**Product:** a 3 m cable that joins the rear stack ports of two network switches, so that up to eight work as one.

**Who and why**
- Network technicians link switches in a rack and swap a cable while the stack runs. They work from a cramped rear aisle, without tools.

**The port (fixed)**
- Three bays at 10 mm pitch; each takes a metal nose 7 × 15 mm, up to 24 mm past the panel.
- Springs in each bay wipe both faces of a 1.0 mm thick contact edge: 15 contacts a face, 0.8 mm pitch.
- Each bay uses eight 100-ohm pairs at 10 Gbit/s.
- One outer bay is blocked in a corner from 17 mm deep, so a plug enters one way up.
- The middle bay's top and bottom edges each have two notches, 1.2 wide and 0.7 deep, 2.4 mm either side of centre.
- Two M2.5 × 0.45 through-threaded nuts, flush with the panel, stand diagonally, 32.8 by 12.6 mm apart.

**Targets**
- Length 3 m ± 50 mm; at most 1.3 kg.
- Plug body within 46 × 21 mm; nothing rigid beyond 90 mm behind the panel.
- Follows a 50 mm radius cable guide.
- Survives an 80 N pull on any one cable.
- Fastenings stay captive under an 80 N pull, and take 0.4 N·m from a heavy-handed user.
- 200 matings; exhaust air at 60 °C, dry.
- Screen closed to the chassis all round; metal touches before contacts.
- Contacts guarded if a plug is dropped.
- The switch reads length and serial number; at most 0.1 W at 3.3 V.

**Business**
- 100,000 a year; works cost at most 55 US dollars.
- We are a cable assembler. One set of plug tooling must serve both ends, and no bench step may wait more than a few minutes for a cure.

---

**What the port and the aisle ask**

The port fixes the front of the plug: three noses, a contact edge in each, and two screws on a diagonal. I have to choose the cable, the shell behind the panel, and the path of each load. I size above the brief: 90 N on a cable, 100 N on a loose fastening and 0.5 N·m on a screw.

The 0.1 W limit and the cost both point to plain copper, with no amplifiers or optics. Each end then needs only a small memory on each contact card for length and serial number, an estimated 0.07 W in all. The memory is a 2 × 3 mm chip, soldered to the card before the pairs and just ahead of their joints.

**Three cables instead of one**

Twenty-four pairs could run in one jacket. A bought cable with eight shielded pairs is 9 mm thick and rated for a 41 mm bend, about 4.5 diameters. Three times the section makes 9 × √3 = 15.6 mm, which at the same ratio needs 71 mm, and the guide gives 50. So three cables run side by side, one to each nose.

Thicker wire would lower the loss. Going from 26 to 24 AWG with every layer in proportion multiplies the section by 1.6, so 280 g a cable becomes about 445 g, and three weigh 1.34 kg before any plug is added. I stay with 26 AWG.

**The shell**

A one-piece box loaded from the rear has the fewest seams. Its core would draw out through 30.5 mm of nose channel, though, and at 2° a side that takes 1.07 mm from a wall of 1.1 mm. It would also need a rear plate to carry the cable pull. I split the shell at mid-height instead. Each half opens toward the seam, and cables and cards are laid in from above.

The plugs need 400,000 halves a year. Milling at even five minutes each is 33,000 machine hours, which the cost aim rules out. Zinc die casting gives thin walls, a conductive body and most of the detail in one shot. Nickel over copper finishes it. Casting asks for draft: mostly 1° outside and 2° inside. Base and cover differ mainly in their keys and card windows, and the same pair serves both ends.

The body is 40 × 19 mm at the rear and 38 × 17.2 mm in front. The seam steps by 1.5 mm, so the halves lap, and cast pegs locate them. Each half carries one thumbscrew along one side. The M1.6 shell screws therefore sink their heads into its other side, two from each face.

**Pull, twist and braid**

Solder must not feel the cable. A brass ferrule is crimped to a hexagon over the folded-back braid and sits in hexagonal seats. Its outline of 78 mm² bears on a rear wall with a 9.15 mm hole (66 mm²). Less the corners of its bore, about 11 mm² of brass is left, and 90 N gives some 8 MPa. The flats take twist.

The ferrules are 9.5 mm across flats. At the noses' 10 mm pitch almost no zinc would remain between their seats. I set the cables at 11.6 mm, which leaves about 1.8 mm, and let the outer pairs drift 1.6 mm inward on their way to the cards. A strip of conductive foam in each half joins the ferrules to the shell.

**Cards on edge**

Each card is FR4, 1.0 mm thick and 12.5 mm wide, with four pairs soldered to each face. Two tabs on each edge stand in windows of the nose, so the mating force goes into zinc and not into the joints. One tab toward the cover is 3.8 mm long where the others are 2.8, and a card laid in upside down will not seat. Hot melt covers the joints. Common potting epoxy would do this too, but it breaks the cure limit.

The nose side walls run on as guard blades to 1.5 mm beyond the card. One half-blade is left out to clear the blocked corner of the port.

**Screws beside a cable**

The nuts put each screw axis √(4.8² + 6.3²) = 7.9 mm from the nearest cable's centre. A comfortable 10 mm knob would run into the cable and stand 11.3 mm from the plug's centre, outside the 21 mm envelope. I make the knob slim and long instead: 4.8 mm by 29 mm, knurled, with 1.0 mm to the cable.

The screw floats 6 mm. Drawn back, its point is 2 mm behind the panel, so the plug seats before a thread starts. Driven home, it reaches 4 mm into the nut. An E-clip in a pocket keeps it captive. A window in the shell divides the long bore into two short ones, which can be drilled from the rear and cored from the front.

**Closing on the panel**

A conductive silicone gasket, 1 mm thick, sits on the shoulder. Screws that pull 400 N each would crush it, so a land 0.75 mm high stops on the panel and sets the squeeze at 25%. Two small barbs on each face of the middle nose keep the gasket on, and the port's notches clear them.

**Order of assembly**

1. Lay a foam pad in each half, slide in the thumbscrew and push on its clip from the seam side.
2. Slide the ferrules on the cables, strip, fold back the braids and crimp.
3. Solder the pairs to the cards, test and pot.
4. Lay three leads in the base and close the cover, whose ribs funnel the cards upright.
5. Drive four shell screws and stretch the gasket over the noses.
6. Repeat at the other end, then label and coil.

**Check against the brief**

- *Length:* set when the three cables are cut together; to be checked on the first lot.
- *Mass:* met by estimate. Cables 3 × 280 = 840 g, plus 200 to 300 g for two plugs, make at most 1.14 kg.
- *Body size:* met, 41.2 × 19 mm over the keys.
- *Reach behind the panel:* met. The knob ends at 80 mm undone and 74 mm tightened.
- *Bend:* met, 41 mm by the cable's rating.
- *Cable pull:* met at the ferrule's seat with about 8 MPa at 90 N; the crimp's grip is to be tested.
- *Captive screws:* the clip bears on about 3.2 mm² beside the window, so 100 N gives 31 MPa. The zinc holds on that sum; the clip's grip in a groove only 0.225 mm deep is to be tested.
- *0.4 N·m:* met by estimate if the screw is of class 10.9, which its drawing must call for. The pull is about 0.4 / (0.2 × 0.0025) = 800 N. In the 1.9 mm clip groove that is 280 MPa, and the whole torque adds 300 MPa of shear: together some 590 MPa, where the steel yields at 940. The knob's 9.5 mm² seat sees 84 MPa, where zinc yields at some 200, but it creeps back toward 50. At room temperature that leaves some 475 N a screw, which still closes the gasket and is more than the 400 N from a finger's 0.2 N·m. At that torque the seat sees 42 MPa.
- *Swap by hand, stack running:* not shown. A finger's torque takes 0.2 / 0.0048 = 42 N on each side of the knob, close beside a cable. Technicians must try it on a live stack; if they slip, the knurl must be coarser.
- *Matings:* hard gold on the fingers, which the card's model lacks as yet; to be tested.
- *60 °C:* the cable (75 °C) and the hot melt (120 °C) are rated above it; the foam's spring and the zinc's creep under the knob at that heat are to be tested. The screw pull left is to be worked out first; if it can't close the gasket, the knob needs a steel washer wider than itself.
- *Screen and first touch:* the metal noses lead the cards by 1.5 mm, and braid, ferrule, foam, shell and gasket form the path to the chassis. Screening is to be tested.
- *10 Gbit/s a pair, and reading the memory:* to be tested with a port.
- *Power:* met by estimate, 0.07 W, or 3.5 mA for each of six memories at 3.3 V; the chip's data sheet must confirm it.
- *Dropped plug:* missed by estimate. A guard blade is slender and may bend at 30 to 60 N, and the keyed corner has no blade on one half. Even 60 N over the 1.9 mm that a blade can bend before it meets the card stops a 100 g plug from only 12 cm up. The noses' top and bottom walls must run on to the tip and tie the blades together, save at the blocked corner; their strength and their room beside the port's springs are to be worked out, then drop-tested.
- *Tooling and cure:* met. One base and one cover serve both ends, and hot melt sets quickly.
- *Cost:* not costed. Passive copper, bought cable, cast halves and a single plug design serve it, but parts and labour must be summed against 55 dollars before release.

Two more weak spots remain. A sideways push of 20 N on the end of an undone knob bends the 2.35 mm shank with 20 × 35 / 1.27 = 550 MPa, about 60% of yield at class 10.9. And the land ends 2.4 mm inside each screw's axis, so one screw tightened alone cocks the plug. Each screw needs a boss on its outer side, clear of the gasket, that reaches the panel, which isn't in the model yet. Until then both must be tightened evenly.

The model that follows still has open nose tips. Their change holds up its release, because the tips are cast. Please order no dies until they and the bosses are drawn and a plug milled from zinc has passed its drop test.

design.py (build123d, millimetres) builds the pieces and their assembly, and ends with product, the parts list, where each made piece names the folder of its shop programs. Its other words: bodies: what moves as one, the first standing still; joins: how the copies of a body hold; joints: a tree, each at 0 in the pose drawn; stops: copies that meet at the end of a range; cables: drawn only; order: each copy with the way it comes from, and how far; show: about six seconds of the product at work; set: formed after fitting; part_of: the larger machine; in_place: wound, tied or threaded where it sits; yearly: how many are made in a year; spec: the ratings, loads, sizes and flows of such a product; tools: tool points with their payload.

FILE: design.py
from functools import cache
from math import copysign, radians, tan

from build123d import *

# A plug's own frame: x from its rear face toward the noses, y across the three cables, z from the seam toward the cover.

# Shell
BODY_W, FRONT_W, NECK_W = 40, 38, 30
BODY_H, FRONT_H, NOSE_H = 9.5, 8.6, 7.5  # from the seam to the outer face
RAMP_X, RAMP_L, FRONT_X, SHOULDER_X = 27.5, 4, 38.5, 44.5
EDGE_R, DRAFT, CORE_DRAFT = 0.3, 1, 2
LAP, LAP_X = 1.5, 3  # the seam steps, so that each half laps the other on one side
LAP_Y, NOSE_LAP_Y, LAP_PLAY, TONGUE_T = 15.3, 12, 0.1, 1.1
PEG_D, PEG_H, PEG_DRAFT, PEG_PLAY = 1.6, 1.4, 5, 0.05  # pegs on each half stand in sockets of the other
PEGS = [(12.5, 17.9, LAP), (43.3, 5, 0)]
FLOOR, ROOT_R, RIB = 1.4, 0.4, 2.4
BAY_W, BAY_Z, CHAMBER_W, CHAMBER_END = 28.8, 7.2, 26.2, 41.5
HOLLOW_X, HOLLOW_Y, HOLLOW_L, HOLLOW_W = 16.5, 17.1, 10, 3.2  # cores out the side that has no thumbscrew
# Pads (+) and recesses (-) on the keyed side: x from, x to, z from, z to, height
COVER_KEYS = [(18, 26.8, 4.5, BODY_H, 0.5), (18, 22.5, 5.5, BODY_H, 1.2), (11.5, 28, -LAP, 0.7, -0.3), (11, 26.5, 1.7, 3.2, -1.6)]
BASE_KEYS = [(23, 26.8, 4.5, BODY_H, 0.8), (18.5, 23, 4.5, BODY_H, -0.4), (11.5, 28, 0, 4.5, -0.3)]

# Noses, to the switch maker's own stack port
NOSE_PITCH, NOSE_W, NOSE_WALL, MOUTH_X, TIP_X = 10, 7, 1.1, 61.5, 69
LEAD_L, LEAD_W, TIP_CHAMFER = 2.5, 0.45, 2
# Card tabs in the windows of cover (True) and base (False): x, length. The long one lets a card in one way up only
TABS, TAB_PLAY = {True: [(49, 3.8), (58.5, 2.8)], False: [(49, 2.8), (58.5, 2.8)]}, 0.1
SCORE_W, SCORE_DEPTH = 0.4, 0.15  # a fine line between the windows of the base
GUIDE_X, GUIDE_L, GUIDE_SLOT, GUIDE_FUNNEL = 52.5, 3, 1.2, 1.8
GASKET_T, GASKET_WEB, GASKET_R, GASKET_GRIP = 1, 0.8, 0.35, 0.15
STOP_T, STOP_W = 0.75, 28.2  # a land between and beside the noses meets the panel when the gasket is squeezed by a quarter
BARB_L, BARB_W, BARB_H, BARB_Y = 2.5, 1, 0.5, 2.4  # two barbs on the middle nose keep the gasket on; the port is notched for them

# Thumbscrews
THUMB_Y, THUMB_Z, BORE_D, FLOAT = 16.4, 6.3, 2.7, 6
KNOB_D, KNOB_L, KNOB_CHAMFER, SLOT_W, SLOT_DEPTH = 4.8, 29, 0.4, 0.8, 1.2
KNURL_TEETH, KNURL_DEPTH = 24, 0.15
SHANK_D, SHANK_L, NECK_R = 2.35, 49, 0.2
THREAD_D, THREAD_PITCH, THREAD_L, BLANK_D = 2.5, 0.45, 9, 2.2  # ISO M2.5 into the port's nuts
RUNOUT_L, STEP_L, POINT_D, POINT_L = 1, 0.2, 1.4, 0.7
SPOT_D, HOME_X = 5.2, 0.25  # a square seat for the knob in the drafted rear face
PILOT_D, PILOT_L = 2.4, 7  # cored, to lead the drill
WINDOW_X, WINDOW_L, WINDOW_W, WINDOW_Z = 15, 16.5, 3.3, 4.6
# An E-clip DIN 6799 1.9 keeps each captive. Its groove is rolled, and so the shank is 0.15 under the clip's usual shaft
CLIP_D, CLIP_T, CLIP_GAP, GROOVE_D, GROOVE_W = 4.5, 0.5, 1.64, 1.9, 0.55
POCKET_X, POCKET_L, POCKET_W, POCKET_Z = 19.5, 7.2, 5.2, 8.4  # the clip's room

# Shell screws ISO 4762 M1.6, two in the cover (True) and two in the base (False): x, y, the face that each is sunk in, length
FRONT_SCREW, REAR_SCREW = (36.2, 17.1, FRONT_H, 8), (18.2, BODY_H, 10)
SCREWS = {True: [(6.3, *REAR_SCREW), FRONT_SCREW], False: [(8.5, *REAR_SCREW), FRONT_SCREW]}
SCREW_D, HEAD_D, HEAD_H, COUNTERBORE_D, COUNTERBORE_H, BREAKOUT_W = 1.6, 3, 1.6, 3.4, 1.9, 2.4
CLEAR_D, TAP_D, TAP_PAST, DRILL_PAST = 1.8, 1.25, 0.6, 1.5  # the tap goes past the screw's tip, and the drill past the tap

# Paddle cards
CARD_T, CARD_W, CARD_TIP_X, BEVEL_L, BEVEL_ANGLE = 1, 12.5, 67.5, 0.9, 20
CARD_X, TAB_H, TAB_LEAD, ROUTER_R = 32, 0.9, 0.3, 0.5
MEMORY_X, MEMORY_L, MEMORY_W, MEMORY_T = 39, 3, 2, 0.75  # a chip ahead of the hot melt, between the tracks of the inner pairs

# Cables
CABLE_D, CABLE_PITCH, STUB_L = 9, 11.6, 2
FLARE = 0.4  # no sharp edge meets a jacket
FERRULE_AF, FERRULE_WALL, FERRULE_X, FERRULE_L = 9.5, 0.5, 1.8, 7  # crimped to a hexagon on the folded-back braid
SEAT_L, SEAT_PLAY = 1.2, 0.15
PAD_W, PAD_L, PAD_T = 27.6, 4.2, 3  # conductive foam, squeezed by a third between the ferrules and each half
PAIR_W, PAIR_T, PAIR_PLAY, PAIR_ZS = 2.7, 1.3, 0.05, (-4.8, -2, 2, 4.8)  # four shielded pairs on each face of a card
SPREAD, SPREAD_L, DROP_X, DROP_L, SETTLE_L = 2.6, 12, 14, 9, 6  # they fan out in bends of four times their size or more
WIRE_D, WIRE_PITCH, DRAIN_D, DRAIN_OFFSET, STRIP_L = 0.4, 1.1, 0.25, 1.4, 2.5  # 26 AWG
POT_X, POT_L, POT_W, POT_T = 27, 9.5, 13.2, 3.6  # hot melt over the ends of the pairs and their joints

PLUGS = [Pos(-217, -94, 16.9) * Rot(Z=142) * Rot(Y=-7) * Rot(X=25), Pos(111, -191, 21) * Rot(Z=11) * Rot(Y=-3.5) * Rot(X=-92)]
COIL = [
    [(-203, -118, 22), (-160, -147, 27), (-92, -179, 40), (-30, -190, 41), (26, -183, 36), (166, -72, 12), (188, -8, 6), (150, 173, 8), (50, 279, 14),
     (-28, 296, 20), (-147, 255, 28), (-237, 122, 29), (-222, -43, 13), (-183, -87, 14), (-132, -136, 8), (-84, -157, 5), (45, -170, 15),
     (133, -131, 21), (166, -64, 26), (101, 124, 32), (-84, 193, 44), (-160, 161, 48), (-201, 100, 48), (-184, -65, 37), (-111, -151, 23),
     (-58, -182, 23), (35, -199, 25)],
    [(-196, -111, 16), (-151, -143, 22), (-93, -176, 30), (-38, -186, 33), (26, -177, 28), (133, -96, 16), (170, 47, 14), (105, 190, 7),
     (-35, 275, 15), (-106, 274, 16), (-203, 206, 18), (-250, -3, 7), (-206, -75, 5), (-152, -146, 10), (-101, -183, 30), (-35, -199, 41),
     (56, -183, 44), (152, -84, 40), (152, 106, 34), (53, 204, 28), (-81, 215, 25), (-201, 113, 17), (-210, -32, 6), (-157, -102, 10),
     (-99, -155, 14), (-60, -183, 6), (39, -204, 13)],
    [(-192, -101, 13), (-152, -132, 25), (-98, -164, 32), (-29, -180, 26), (37, -180, 12), (123, -127, 5), (180, 38, 7), (118, 181, 16), (7, 226, 16),
     (-111, 195, 17), (-179, 112, 21), (-194, -30, 26), (-130, -148, 18), (-91, -185, 19), (-18, -203, 31), (90, -176, 34), (144, -134, 35),
     (190, 19, 40), (145, 144, 33), (37, 225, 30), (-147, 204, 24), (-219, 126, 18), (-237, 19, 8), (-158, -124, 5), (-107, -174, 8), (-55, -189, 14),
     (48, -195, 8)]]
LABEL_FROM, LABEL_TO, LABEL_T = 0.958, 0.975, 0.15  # along the middle cable
TIE_D = 2.4
TIE = [(-113, -203, 31), (-111, -189, 38), (-110, -176, 42), (-112, -165, 41), (-117, -144, 30), (-119, -135, 22), (-120, -130, 13), (-118, -137, 4),
       (-116, -149, 1.5), (-113, -161, 1.5), (-111, -172, 2), (-109, -180, 10), (-108, -184, 21), (-109, -184, 33), (-108, -175, 42), (-100, -162, 38),
       (-95, -153, 20), (-93, -149, 10), (-94, -151, 2), (-98, -159, 1.5), (-104, -167, 1.5), (-109, -176, 3), (-112, -180, 12), (-113, -182, 22),
       (-113, -181, 33), (-110, -178, 43), (-106, -175, 45)]

NOSE_YS = (-NOSE_PITCH, 0, NOSE_PITCH)
CABLE_YS = (-CABLE_PITCH, 0, CABLE_PITCH)
RIB_X = FERRULE_X + FERRULE_L - SEAT_L
JACKET_X = RIB_X + RIB
BARB_X = SHOULDER_X + GASKET_T
CLIP_X = POCKET_X + (LAP + THUMB_Z + WINDOW_W / 2) * tan(radians(DRAFT))  # where a clip meets the end of its pocket
GROOVE_Z = round(CLIP_X + FLOAT - HOME_X + CLIP_T - GROOVE_W, 2)
ENGAGED = HOME_X + SHANK_L - SHOULDER_X - STOP_T  # thread beyond the panel
KNURL = [tuple(Vector(KNOB_D / 2 - KNURL_DEPTH * (i % 2), 0).rotate(Axis.Z, 180 * i / KNURL_TEETH))[:2] for i in range(2 * KNURL_TEETH)]
CARD_PLACE = Pos(0, CARD_T / 2) * Rot(X=90)
UNDER = Plane.XY.offset(-LAP)
MIN_X = (Align.MIN, Align.CENTER)
LOW = (Align.CENTER, Align.CENTER, Align.MIN)


def both_sides(points):
    """An outline from its half at +y."""
    return [(x, -y) for x, y in points] + points[::-1]


@cache
def seam():
    """All that lies below a half's stepped seam."""
    far = 2 * TIP_X
    with BuildPart() as below:
        Box(2 * far, 2 * far, far, align=(Align.CENTER, Align.CENTER, Align.MAX))
        for side, play, mode in ((-1, 0, Mode.SUBTRACT), (1, LAP_PLAY, Mode.ADD)):
            with BuildSketch(Plane.XY.offset(-LAP * (side < 0))):
                step = [(LAP_X, far), (LAP_X, LAP_Y), (FRONT_X - 1, LAP_Y), (FRONT_X - 1, NOSE_LAP_Y), (far, NOSE_LAP_Y), (far, far)]
                Polygon(*[(x - play, side * (y - play)) for x, y in step[::side]], align=None)
            extrude(amount=LAP, mode=mode)

        # Pegs at +y and their sockets at -y
        for side, r, height, mode in ((1, PEG_D / 2, PEG_H, Mode.SUBTRACT), (-1, PEG_D / 2 + PEG_PLAY, PEG_H + 0.3, Mode.ADD)):
            with Locations([Plane((x, side * y, side * z), z_dir=(0, 0, -side)) for x, y, z in PEGS]):
                Cone(r, r - height * tan(radians(PEG_DRAFT)), height, align=LOW, mode=mode)

        # A tongue laps the wall that screens the other half's clip pocket
        with BuildSketch(), Locations((POCKET_X + POCKET_L / 2, THUMB_Y - POCKET_W / 2 + LAP_PLAY)):
            Rectangle(POCKET_L - 2 * ROOT_R, TONGUE_T, align=(Align.CENTER, Align.MIN))
        extrude(amount=-PEG_H, taper=CORE_DRAFT, mode=Mode.SUBTRACT)
    return below.part


@cache
def core_pins():
    """For a thumbscrew: the knob's seat with a pilot for the rear bore, and the front bore, which no drill reaches beside the noses."""
    with BuildPart() as rear, Locations(Plane.YZ.offset(HOME_X)), Locations((-THUMB_Y, THUMB_Z)):
        Cylinder(SPOT_D / 2, 2 * HOME_X, align=(Align.CENTER, Align.CENTER, Align.MAX))
        Cone(PILOT_D / 2, PILOT_D / 2 - PILOT_L * tan(radians(CORE_DRAFT)), PILOT_L, align=LOW)
    start = WINDOW_X + WINDOW_L - 0.3
    with BuildPart() as front, Locations(Plane.YZ.offset(start)), Locations((-THUMB_Y, THUMB_Z)):
        Cone(BORE_D / 2, BORE_D / 2 + (FRONT_X - start) * tan(radians(DRAFT)), FRONT_X - start, align=LOW)
    return [rear.part, front.part]


@cache
def outside(cover):
    """A shell half before it is hollowed. Its thumbscrew lies at -y; the keyed side is -y on the cover and +y on the base."""
    with BuildPart() as form:
        # Front and neck, then the wider rear with its ramp. The shoulder is the gasket's seat, and stands square
        with BuildSketch(UNDER):
            Polygon(*both_sides([(WINDOW_X, FRONT_W / 2), (FRONT_X, FRONT_W / 2), (FRONT_X, NECK_W / 2), (SHOULDER_X, NECK_W / 2 - 0.1)]), align=None)
        extrude(amount=LAP + BODY_H)
        draft(faces().filter_by(Plane.XY, reverse=True).sort_by(Axis.X)[:-1], UNDER, DRAFT)
        with BuildSketch(Plane.XZ):
            Polygon((RAMP_X, BODY_H), (RAMP_X + RAMP_L, FRONT_H), (TIP_X, FRONT_H), (TIP_X, BODY_H), align=None)
        extrude(amount=BODY_W, both=True, mode=Mode.SUBTRACT)
        fillet(edges().filter_by_position(Axis.Z, FRONT_H - 0.1, BODY_H).filter_by(lambda e: abs(e.center().Y) > 1), EDGE_R)
        with BuildPart():
            with BuildSketch(UNDER):
                RectangleRounded(RAMP_X, BODY_W, 2 * EDGE_R, align=MIN_X)
            extrude(amount=LAP + BODY_H, taper=DRAFT)
            fillet(faces().sort_by(Axis.Z)[-1].edges(), EDGE_R)

        # The land that stops on the panel, square too, and as wide as the gasket allows
        with BuildSketch(Plane.YZ.offset(SHOULDER_X)), Locations((0, -LAP)):
            Trapezoid(STOP_W, LAP + NOSE_H, 90 - DRAFT, align=(Align.CENTER, Align.MIN))
        extrude(amount=STOP_T)

        # Noses, whose side walls run on as pointed guard blades
        with BuildSketch(UNDER), Locations([(0, y) for y in NOSE_YS]):
            Polygon(*both_sides([(FRONT_X, NOSE_W / 2), (TIP_X - LEAD_L, NOSE_W / 2), (TIP_X, NOSE_W / 2 - LEAD_W)]), align=None)
        extrude(amount=LAP + NOSE_H, taper=DRAFT)
        with BuildSketch(Plane.XZ), Locations((TIP_X, NOSE_H)):
            RegularPolygon(TIP_CHAMFER, 4)
        extrude(amount=BODY_W, both=True, mode=Mode.SUBTRACT)
        with BuildSketch(Plane.XZ.offset(-BARB_Y), Plane.XZ.offset(BARB_Y)):
            Polygon((BARB_X, NOSE_H), (BARB_X + BARB_L, NOSE_H), (BARB_X, NOSE_H + BARB_H), align=None)
        extrude(amount=BARB_W / 2, both=True)
        if cover:  # one blade is left out as a key
            with BuildSketch(Plane.XY.offset(NOSE_H)), Locations((MOUTH_X - 0.2, -NOSE_PITCH - NOSE_W)):
                Rectangle(TIP_X, 2 * NOSE_W - NOSE_WALL, align=MIN_X)
            extrude(amount=-LAP - NOSE_H, taper=DRAFT, mode=Mode.SUBTRACT)
        else:
            (rear, _), (front, _) = TABS[cover]
            with Locations([((rear + front) / 2, y, NOSE_H) for y in NOSE_YS]):
                Box(front - rear, SCORE_W, 2 * SCORE_DEPTH, mode=Mode.SUBTRACT)
        for x, length in TABS[cover]:
            with BuildSketch(Plane.XY.offset(NOSE_H - NOSE_WALL)), Locations([(x, y) for y in NOSE_YS]):
                Rectangle(length + 2 * TAB_PLAY, CARD_T + 2 * TAB_PLAY)
            extrude(amount=NOSE_WALL, taper=-CORE_DRAFT, mode=Mode.SUBTRACT)

        with BuildSketch(Plane.XY.offset(BODY_H)), Locations((WINDOW_X, -THUMB_Y)):
            RectangleRounded(WINDOW_L, WINDOW_W, ROOT_R, align=MIN_X)
        extrude(amount=WINDOW_Z - BODY_H, taper=CORE_DRAFT, mode=Mode.SUBTRACT)
        add(core_pins(), mode=Mode.SUBTRACT)
        for x, y, face, _ in SCREWS[cover]:
            with BuildSketch(Plane.XY.offset(face)), Locations((x, y)):  # counterbores, which break out at the side
                Circle(COUNTERBORE_D / 2)
                Rectangle(COUNTERBORE_D, BREAKOUT_W, rotation=90, align=MIN_X)
            extrude(amount=-COUNTERBORE_H, taper=CORE_DRAFT, mode=Mode.SUBTRACT)

        side = -1 if cover else 1
        for x0, x1, z0, z1, height in COVER_KEYS if cover else BASE_KEYS:
            with BuildSketch(Plane.XZ.offset(-side * (BODY_W / 2 + height))), Locations((x0, z0)):
                Rectangle(x1 - x0, z1 - z0, align=Align.MIN)
            extrude(amount=abs(height) + 0.5, dir=(0, -side * height, 0), mode=Mode.ADD if height > 0 else Mode.SUBTRACT)
    return form.part


@cache
def hollows():
    # The rooms inside a half
    lean = tan(radians(CORE_DRAFT))
    with BuildPart() as room:
        # Ferrule bay, wiring chamber and side hollow, then the clip's pocket, which a wall screens from the chamber
        with BuildSketch(UNDER), Locations((FERRULE_X + SEAT_L, 0)):
            Rectangle(FERRULE_L - 2 * SEAT_L, BAY_W, align=MIN_X)
        extrude(amount=LAP + BAY_Z, taper=CORE_DRAFT)
        with BuildSketch(UNDER):
            Polygon(*both_sides([(JACKET_X, BAY_W / 2), (POCKET_X - 2, BAY_W / 2), (POCKET_X - 0.3, CHAMBER_W / 2), (CHAMBER_END, CHAMBER_W / 2)]), align=None)
            with Locations((HOLLOW_X, HOLLOW_Y)):
                Rectangle(HOLLOW_L, HOLLOW_W, align=MIN_X)
        extrude(amount=LAP + BODY_H - FLOOR, taper=CORE_DRAFT)
        with BuildSketch(Plane.XZ):
            Polygon((RAMP_X, BODY_H - FLOOR), (RAMP_X + RAMP_L, FRONT_H - FLOOR), (TIP_X, FRONT_H - FLOOR), (TIP_X, BODY_H - FLOOR), align=None)
        extrude(amount=BODY_W, both=True, mode=Mode.SUBTRACT)
        fillet(edges().filter_by_position(Axis.Z, 0, BODY_H), ROOT_R)
        with BuildPart():
            with BuildSketch(UNDER), Locations((POCKET_X, -THUMB_Y)):
                Rectangle(POCKET_L, POCKET_W, align=MIN_X)
            extrude(amount=LAP + POCKET_Z, taper=DRAFT)
            fillet(edges().filter_by_position(Axis.Z, 0, BODY_H), ROOT_R / 2)

        # A channel for each card, open on top between the blades
        half, roof = NOSE_W / 2 - NOSE_WALL, NOSE_H - NOSE_WALL
        for start, top in ((FRONT_X, roof), (MOUTH_X, NOSE_H + 1)):
            with BuildSketch(Plane.YZ.offset(start)) as section:
                with Locations([(y, -LAP) for y in NOSE_YS]):
                    Trapezoid(2 * half, LAP + top, 90 - CORE_DRAFT, align=(Align.CENTER, Align.MIN))
                fillet(section.vertices().group_by(Axis.Y)[-1], ROOT_R)
            extrude(amount=TIP_X - start)

        # In each channel two ribs funnel the card's edge into a slot, before its tabs reach their windows
        slot = CARD_T / 2 + TAB_PLAY
        rib = [(slot, 0), (slot + GUIDE_SLOT * lean, -GUIDE_SLOT), (half, -GUIDE_SLOT - GUIDE_FUNNEL), (half, 0)]
        with BuildSketch(Plane.YZ.offset(GUIDE_X)), Locations([(y, roof) for y in NOSE_YS]):
            for side in (1, -1):
                Polygon(*[(side * y, z) for y, z in rib[::side]], align=None)
        extrude(amount=GUIDE_L, mode=Mode.SUBTRACT)

        # Round seats for the jackets, flared where they leave and running on beside the pairs
        with Locations(Plane.YZ), Locations([(y, 0) for y in CABLE_YS]):
            Cone(CABLE_D / 2 + FLARE, CABLE_D / 2, 2 * FLARE, align=LOW)
        with BuildSketch(Plane.YZ), Locations([(y, 0) for y in CABLE_YS]):
            Circle((CABLE_D + SEAT_PLAY) / 2)
            Trapezoid(CABLE_D + SEAT_PLAY + 2 * (LAP + 0.2) * lean, LAP + 0.2, 90 - CORE_DRAFT, align=(Align.CENTER, Align.MAX))
        extrude(amount=WINDOW_X)

        # Hexagonal seats for the ferrules, which take the pull and the twist of the cables
        across = FERRULE_AF + SEAT_PLAY
        corner = across / 2 * tan(radians(30))
        with BuildSketch(Plane.YZ.offset(FERRULE_X)), Locations([(y, 0) for y in CABLE_YS]):
            RegularPolygon(across / 2, 6, major_radius=False, rotation=90)
            with Locations((0, corner)):
                Trapezoid(across + 4 * corner * lean, 2 * corner, 90 - CORE_DRAFT, align=(Align.CENTER, Align.MAX))
        extrude(amount=FERRULE_L + SEAT_PLAY)
    return room.part


@cache
def casting(cover):
    with BuildPart() as half:
        add(outside(cover))
        add([hollows(), seam()], mode=Mode.SUBTRACT)
    return half.part


def tap_depth(face, length):
    return length - (face - COUNTERBORE_H - LAP) + TAP_PAST


def make_half(cover):
    with BuildPart() as half:
        add(casting(cover))
        with BuildSketch(Plane.YZ), Locations((-THUMB_Y, THUMB_Z)):
            Circle(BORE_D / 2)
        extrude(amount=POCKET_X, mode=Mode.SUBTRACT)
        with Locations([(x, y, 0) for x, y, *_ in SCREWS[cover]]):
            Cylinder(CLEAR_D / 2, BODY_H, align=LOW, mode=Mode.SUBTRACT)
        for x, y, face, length in SCREWS[not cover]:
            with Locations((x, -y, -LAP)):
                Cylinder(SCREW_D / 2, tap_depth(face, length), align=LOW, mode=Mode.SUBTRACT)
                Cylinder(TAP_D / 2, tap_depth(face, length) + DRILL_PAST, align=LOW, mode=Mode.SUBTRACT)
    return half.part


def make_cover():
    return make_half(True)


def make_base():
    return make_half(False)


def shank_profile():
    """Radius and z of a thumbscrew's shank as headed: it steps down to the thread's blank, which is pointed to find its nut."""
    step = SHANK_L - THREAD_L - RUNOUT_L
    return [(SHANK_D / 2, step - STEP_L), (BLANK_D / 2, step), (BLANK_D / 2, SHANK_L - POINT_L), (POINT_D / 2, SHANK_L), (0, SHANK_L)]

def make_thumbscrew():
    """Along z, from the face that bears on the shell."""
    with BuildPart() as screw:
        Cylinder(KNOB_D / 2, KNOB_L, align=(Align.CENTER, Align.CENTER, Align.MAX))
        chamfer(edges().sort_by(Axis.Z)[0], KNOB_CHAMFER)
        chamfer(edges().sort_by(Axis.Z)[-1], NECK_R)
        with BuildSketch():
            Polygon(*KNURL, align=None)
        extrude(amount=-KNOB_L, mode=Mode.INTERSECT)
        with BuildSketch(Plane.XZ):
            Polygon((0, 0), (SHANK_D / 2, 0), *shank_profile(), align=None)
        revolve(axis=Axis.Z)
        fillet(edges().filter_by(GeomType.CIRCLE).sort_by_distance((0, 0, 0))[0], NECK_R)
        with Locations((0, 0, SHANK_L - THREAD_L)):
            Cylinder(THREAD_D / 2, THREAD_L - POINT_L, align=LOW)
        with BuildSketch(Plane.XY.offset(GROOVE_Z)):
            Circle(SHANK_D)
            Circle(GROOVE_D / 2, mode=Mode.SUBTRACT)
        extrude(amount=GROOVE_W, mode=Mode.SUBTRACT)
        with Locations((0, 0, -KNOB_L)):
            Box(KNOB_D, SLOT_W, SLOT_DEPTH, align=LOW, mode=Mode.SUBTRACT)
    return screw.part

def make_clip():
    with BuildPart() as clip:
        with BuildSketch():
            Circle(CLIP_D / 2)
            Circle(GROOVE_D / 2, mode=Mode.SUBTRACT)
            Rectangle(CLIP_D, CLIP_GAP, align=MIN_X, mode=Mode.SUBTRACT)
        extrude(amount=CLIP_T)
    return clip.part


def make_screw(length):
    with BuildPart() as screw:
        Cylinder(HEAD_D / 2, HEAD_H, align=LOW)
        Cylinder(SCREW_D / 2, length, align=(Align.CENTER, Align.CENTER, Align.MAX))
        with BuildSketch(Plane.XY.offset(HEAD_H)):
            RegularPolygon(HEAD_D / 4, 6, major_radius=False)
        extrude(amount=-HEAD_H / 2, mode=Mode.SUBTRACT)
    return screw.part


def card_outline():
    """x as in the plug, +y toward the cover. Two chamfered tabs on each edge stand in the nose's windows, with a router relief beside each."""
    with BuildSketch() as outline:
        with Locations((CARD_X, 0)):
            Rectangle(CARD_TIP_X - CARD_X, CARD_W, align=MIN_X)
        for cover, tabs in TABS.items():
            for x, length in tabs:
                with Locations((x, CARD_W / 2 if cover else -CARD_W / 2)):
                    Rectangle(length, 2 * TAB_H)
                    with GridLocations(length + 2 * ROUTER_R, 0, 2, 1):
                        Circle(ROUTER_R, mode=Mode.SUBTRACT)
        rows = outline.vertices().group_by(Axis.Y)
        chamfer(rows[0] + rows[-1], TAB_LEAD)
    return outline.sketch


def make_card():
    with BuildPart() as card:
        extrude(card_outline(), amount=CARD_T)
        tip = faces().sort_by(Axis.X)[-1]
        chamfer(tip.edges().filter_by(Axis.Y), BEVEL_L * tan(radians(BEVEL_ANGLE)), BEVEL_L, reference=tip)
    return card.part


def make_memory():
    with BuildPart() as memory:
        Box(MEMORY_L, MEMORY_W, MEMORY_T, align=LOW)
    return memory.part


def make_ferrule():
    with BuildPart() as ferrule:
        for wall, mode in ((0, Mode.ADD), (FERRULE_WALL, Mode.SUBTRACT)):
            with BuildSketch() as section:
                RegularPolygon(FERRULE_AF / 2 - wall, 6, major_radius=False)
                fillet(section.vertices(), 2 * FERRULE_WALL - wall)
            extrude(amount=FERRULE_L, mode=mode)
    return ferrule.part


def make_pad():
    with BuildPart() as pad:
        with BuildSketch():
            RectangleRounded(PAD_L, PAD_W, 0.5)
        extrude(amount=PAD_T)
    return pad.part


def make_gasket():
    with BuildPart() as gasket:
        with BuildSketch():
            width, height = STOP_W - 2 * GASKET_GRIP, 2 * (NOSE_H - GASKET_GRIP)
            RectangleRounded(width + 2 * GASKET_WEB, height + 2 * GASKET_WEB, GASKET_WEB / 2)
            Rectangle(width, height, mode=Mode.SUBTRACT)
        extrude(amount=GASKET_T)
        fillet(faces().sort_by(Axis.Z)[-1].edges(), GASKET_R)
    return gasket.part


def s_bend(x, start, length):
    """Rises from 0 to 1 over that length, in two even bends."""
    t = min(max((x - start) / length, 0), 1)
    return 2 * t * t if t < 0.5 else 1 - 2 * (1 - t) ** 2


def pair_at(x, side, z, shift):
    """Where the pair lies at x that ends at z on that side of the card. In the jacket the inner pairs lie on the outer ones."""
    spread, y = s_bend(x, JACKET_X, SPREAD_L), (CARD_T + WIRE_D) / 2
    if abs(z) > PAIR_W:
        z -= copysign(SPREAD, z) * (1 - spread)
    else:
        y += (PAIR_T + PAIR_PLAY) * (1 - s_bend(x, DROP_X, DROP_L))
        z -= (z - copysign(PAIR_W / 2 + PAIR_PLAY, z)) * (1 - s_bend(x, POT_X - SETTLE_L, SETTLE_L))
    return shift * spread + side * y, z


@cache
def make_cable_end(shift):
    # The stripped end of a cable: eight pairs fan out to a card that stands `shift` to one side
    with BuildPart() as end:
        with BuildSketch(Plane.YZ.offset(-STUB_L)):
            Circle(CABLE_D / 2)
        extrude(amount=STUB_L + JACKET_X)
        with BuildSketch(Plane.YZ.offset(FERRULE_X)):  # the crimp sinks six flats into it
            Circle(CABLE_D)
            RegularPolygon(FERRULE_AF / 2 - FERRULE_WALL, 6, major_radius=False, rotation=90, mode=Mode.SUBTRACT)
        extrude(amount=FERRULE_L, mode=Mode.SUBTRACT)
        for side in (1, -1):
            for z in PAIR_ZS:
                for x in [JACKET_X + (POT_X - JACKET_X) * i / 10 for i in range(11)]:
                    with BuildSketch(Plane.YZ.offset(x)), Locations(pair_at(x, side, z, shift)):
                        SlotOverall(PAIR_W, PAIR_T, rotation=90)
                loft()
        with BuildSketch(Plane.YZ.offset(POT_X)), Locations([pair_at(POT_X, side, z, shift) for side in (1, -1) for z in PAIR_ZS]):
            SlotOverall(PAIR_W, PAIR_T, rotation=90)
        extrude(amount=CARD_X - 0.2 - POT_X)
        with BuildSketch(Plane.YZ.offset(CARD_X - 1)):
            for side in (1, -1):
                with Locations([(shift + side * (CARD_T + WIRE_D) / 2, z) for z in PAIR_ZS]), GridLocations(0, WIRE_PITCH, 1, 2):
                    Circle(WIRE_D / 2)
                with Locations([(shift + side * (CARD_T + DRAIN_D) / 2, z - copysign(DRAIN_OFFSET, z)) for z in PAIR_ZS]):
                    Circle(DRAIN_D / 2)
        extrude(amount=1 + STRIP_L)
    return end.part


def make_potting():
    with BuildPart() as potting:
        with Locations((POT_X + POT_L / 2, 0)):
            Box(POT_L, POT_T, POT_W)
        fillet(edges().filter_by(Axis.X), POT_T / 4)
        add([make_cable_end(0), CARD_PLACE * make_card()], mode=Mode.SUBTRACT)
    return potting.part


@cache
def cable_run(k):
    """The centre line of cable k. The outer two change sides, since the plugs face each other."""
    y = CABLE_YS[k]
    return Spline((PLUGS[0] * Pos(-STUB_L, -y)).position, *COIL[k], (PLUGS[1] * Pos(-STUB_L, y)).position,
                  tangents=[-PLUGS[0].x_axis.direction, PLUGS[1].x_axis.direction], tangent_scalars=[1, 1])


def make_label():
    path = cable_run(1).trim(LABEL_FROM, LABEL_TO)
    with BuildPart() as label:
        with BuildSketch(Plane(path @ 0, z_dir=path % 0)):
            Circle(CABLE_D / 2 + LABEL_T)
            Circle(CABLE_D / 2, mode=Mode.SUBTRACT)
        sweep(path=path)
    return label.part


if __name__ == "__main__":
    FLIP = Rot(X=180)
    HALVES = [plug * turn for plug in PLUGS for turn in (Location(), FLIP)]  # cover and base of each plug
    HEADS = [[half * Pos(x, y, face - COUNTERBORE_H) for x, y, face, _ in SCREWS[n % 2 == 0]] for n, half in enumerate(HALVES)]
    cover, base, thumbscrew, clip = make_cover(), make_base(), make_thumbscrew(), make_clip()
    screw, short_screw = make_screw(REAR_SCREW[-1]), make_screw(FRONT_SCREW[-1])
    card, memory, potting, ferrule, pad, gasket = make_card(), make_memory(), make_potting(), make_ferrule(), make_pad(), make_gasket()
    middle_end, outer_end = make_cable_end(0), make_cable_end(NOSE_PITCH - CABLE_PITCH)
    assembly = Compound(children=[
        *[plug * FLIP * base for plug in PLUGS],  # Base
        *[plug * cover for plug in PLUGS],  # Cover
        *[rear * screw for rear, _ in HEADS],  # Shell screw
        *[front * short_screw for _, front in HEADS],  # Short shell screw
        *[half * Pos(HOME_X - FLOAT, -THUMB_Y, THUMB_Z) * Rot(Y=90) * thumbscrew for half in HALVES],  # Thumbscrew
        *[half * Pos(CLIP_X + CLIP_T, -THUMB_Y, THUMB_Z) * Rot(Y=-90) * clip for half in HALVES],  # Retaining clip
        *[plug * Pos(0, y) * CARD_PLACE * card for plug in PLUGS for y in NOSE_YS],  # Paddle card
        *[plug * Pos(0, y) * CARD_PLACE * Pos(MEMORY_X, 0, CARD_T) * memory for plug in PLUGS for y in NOSE_YS],  # Memory
        *[plug * Pos(0, y) * potting for plug in PLUGS for y in NOSE_YS],  # Potting
        *[plug * Pos(FERRULE_X, y) * Rot(Y=90) * ferrule for plug in PLUGS for y in CABLE_YS],  # Ferrule
        *[half * Pos(FERRULE_X + FERRULE_L / 2, 0, BAY_Z - PAD_T) * pad for half in HALVES],  # Braid pad
        *[plug * middle_end for plug in PLUGS],  # Middle cable end
        *[plug * turn * Pos(0, CABLE_PITCH) * outer_end for plug in PLUGS for turn in (FLIP, Location())],  # Outer cable end
        *[plug * Plane.YZ.offset(SHOULDER_X).location * gasket for plug in PLUGS],  # Shield gasket
        Location() * make_label(),  # Label-1
    ])


def way(place, *direction):
    """A direction of a plug or half, in the product's frame."""
    return list((place * Pos(direction)).position - place.position)


def drawn(run, d, steps=80):
    return {"d": d, "finish": "black rubber", "through": [["cable", list(run @ (i / steps)), list(run % (i / steps))] for i in range(steps + 1)]}


def cable_end(p, k):
    return f"Middle cable end-{p + 1}" if k == 1 else f"Outer cable end-{2 * p + 1 + k // 2}"


def plug_steps(p):
    """Each half takes its pad, thumbscrew and clip, and each cable its ferrule, card and potting; then the shell closes on them."""
    plug, steps = PLUGS[p], []
    for n, half, up in ((2 * p + 1, "Cover", 1), (2 * p + 2, "Base", -1)):
        steps.append({"group": f"{half} {p + 1}", "steps": [
            {"put": [f"{half}-{p + 1}"]},
            {"put": [f"Braid pad-{n}"], "from": way(plug, 0, 0, -up), "travel": 12},
            {"put": [f"Thumbscrew-{n}"], "from": way(plug, -1, 0, 0), "travel": SHANK_L},
            {"put": [f"Retaining clip-{n}"], "from": way(plug, 0, 0, -up), "travel": 12}]})
    for k in range(3):
        n = 3 * p + k + 1
        steps.append({"group": f"Lead {n}", "steps": [
            {"put": [cable_end(p, k)]},
            {"put": [f"Ferrule-{n}"], "from": way(plug, -1, 0, 0), "travel": 15},  # it goes on over the cut end before stripping
            {"put": [f"Paddle card-{n}"], "from": way(plug, 1, 0, 0), "travel": 10},
            {"put": [f"Memory-{n}"], "from": way(plug, 0, -1, 0), "travel": 5},  # it is soldered on before the card meets its pairs
            {"put": [f"Potting-{n}"], "in_place": "poured"}]})
    return steps + [
        {"put": [f"@Base {p + 1}"], "from": [0, 0, 1], "travel": 50},
        *[{"put": [f"@Lead {3 * p + k}"], "from": way(plug, 0, 0, 1), "travel": 20} for k in (1, 2, 3)],
        {"put": [f"@Cover {p + 1}"], "from": way(plug, 0, 0, 1), "travel": 20},
        *[{"put": [f"Shell screw-{2 * p + k}", f"Short shell screw-{2 * p + k}"], "from": way(plug, 0, 0, up), "travel": 15} for k, up in ((1, 1), (2, -1))],
        {"put": [f"Shield gasket-{p + 1}"], "from": way(plug, 1, 0, 0), "travel": 30}]


THUMBS = {n + 1: (PLUGS[n // 2] * Rot(X=180 * n), f"{('Cover', 'Base')[n % 2]}-{n // 2 + 1}") for n in range(4)}
TWINAX = "twinax cable, 8 shielded pairs 26 AWG, 100 ohm, CL2 75 C, stripped end"
LEADS = {3 * p + k + 1: cable_end(p, k) for p in range(2) for k in range(3)}

product = {
    "name": "Switch stacking cable, 3 m",
    "yearly": 100000,
    "part_of": "network switch stack",
    "pieces": {
        "Base": {"folder": "base", "material": "zinc", "finish": "nickel"},
        "Cover": {"folder": "cover", "material": "zinc", "finish": "nickel"},
        "Thumbscrew": {"folder": "thumbscrew", "material": "bolt steel 23MnB4", "finish": "nickel"},
        "Paddle card": {"folder": "paddle_card", "material": "FR4"},
        "Ferrule": {"folder": "ferrule", "material": "brass C260", "finish": "tin", "set": True},
        "Braid pad": {"folder": "braid_pad", "material": "foam", "finish": "grey plastic"},  # plated with nickel and copper, so that it conducts
        "Shield gasket": {"folder": "shield_gasket", "material": "silicone", "finish": "black rubber"},  # filled with nickel-graphite
        "Shell screw": {"bought": "ISO4762 M1.6x10", "finish": "stainless steel"},  # with a thread-locking patch
        "Short shell screw": {"bought": "ISO4762 M1.6x8", "finish": "stainless steel"},
        "Retaining clip": {"bought": "DIN6799 1.9", "finish": "stainless steel"},
        "Memory": {"bought": "serial EEPROM 2 kbit, 3.3 V, 8-pad TDFN 2 x 3 mm", "finish": "black plastic", "grams": 0.01},
        "Potting": {"bought": "hot-melt potting resin, polyolefin, permittivity 2.3, 120 C", "material": "resin", "finish": "#d8cfb0 plastic", "grams": 0.25},
        # Each cable is one length of some 280 g; only its ends are pieces, and the run between them is drawn
        "Middle cable end": {"bought": TWINAX, "finish": "black rubber", "grams": 3},
        "Outer cable end": {"bought": TWINAX, "finish": "black rubber", "grams": 3},
        "Label": {"bought": "wrap-round cable label, polyester", "material": "PET", "finish": "white plastic"},  # it sticks to the jacket
    },
    "bodies": {"cable": [], **{f"thumbscrew {n}": [f"Thumbscrew-{n}", f"Retaining clip-{n}"] for n in THUMBS}},
    "joins": [*[[f"{piece}-{n}", end, how] for n, end in LEADS.items() for piece, how in (("Ferrule", "crimp"), ("Paddle card", "solder"))],
              *[[f"Memory-{n}", f"Paddle card-{n}", "solder"] for n in LEADS],
              *[[f"Potting-{n}", other, "glue"] for n, end in LEADS.items() for other in (end, f"Paddle card-{n}")]],
    # In a port the last of the slide is the thread running into its nut
    "joints": [{"name": f"screw {n}", "type": "turn-slide", "on": "cable", "moves": f"thumbscrew {n}", "range": [0, FLOAT],
                "at": list((half * Pos(0, -THUMB_Y, THUMB_Z)).position), "axis": way(half, 1, 0, 0)} for n, (half, _) in THUMBS.items()],
    "stops": [{"joint": f"screw {n}.slide", "at": at, "between": [f"{piece}-{n}", shell]}
              for n, (_, shell) in THUMBS.items() for at, piece in ((0, "Retaining clip"), (FLOAT, "Thumbscrew"))],
    "cables": [*[drawn(cable_run(k), CABLE_D) for k in range(3)], drawn(Spline(TIE), TIE_D)],  # the last is the twist tie
    "order": [*plug_steps(0), *plug_steps(1), {"put": ["Label-1"], "in_place": "wound"}],
    "show": [{"move": {f"screw {n}.slide": FLOAT - ENGAGED for n in THUMBS}, "seconds": 1},
             {"move": {f"screw {n}.{move}": to for n in THUMBS for move, to in (("slide", FLOAT), ("turn", 360 * ENGAGED / THREAD_PITCH))}, "seconds": 2.5},
             {"move": {f"screw {n}.{move}": to for n in THUMBS for move, to in (("slide", FLOAT - ENGAGED), ("turn", 0))}, "seconds": 2},
             {"move": {f"screw {n}.slide": 0 for n in THUMBS}, "seconds": 0.5}],
    "spec": {"mates": [["Thumbscrew-1", "M2.5"]], "volts": 3.3, "watts": 0.07,
             "swap": {"pull": way(PLUGS[1], -1, 0, 0), "grip": "Cover-2", "release": "screw 3", "tools": False, "undo": ["Thumbscrew-3", "Thumbscrew-4"]},
             # The tightening torque goes into the port's nut and the shell's rear face; the clip carries only a pull on the knob
             "loads": [{"on": "Middle cable end-2", "newtons": 90, "way": way(PLUGS[1], -1, 0, 0)}, {"joint": "screw 3.turn", "newton_metres": 0.5},
                       {"joint": "screw 3.slide", "newtons": 100}]},
}
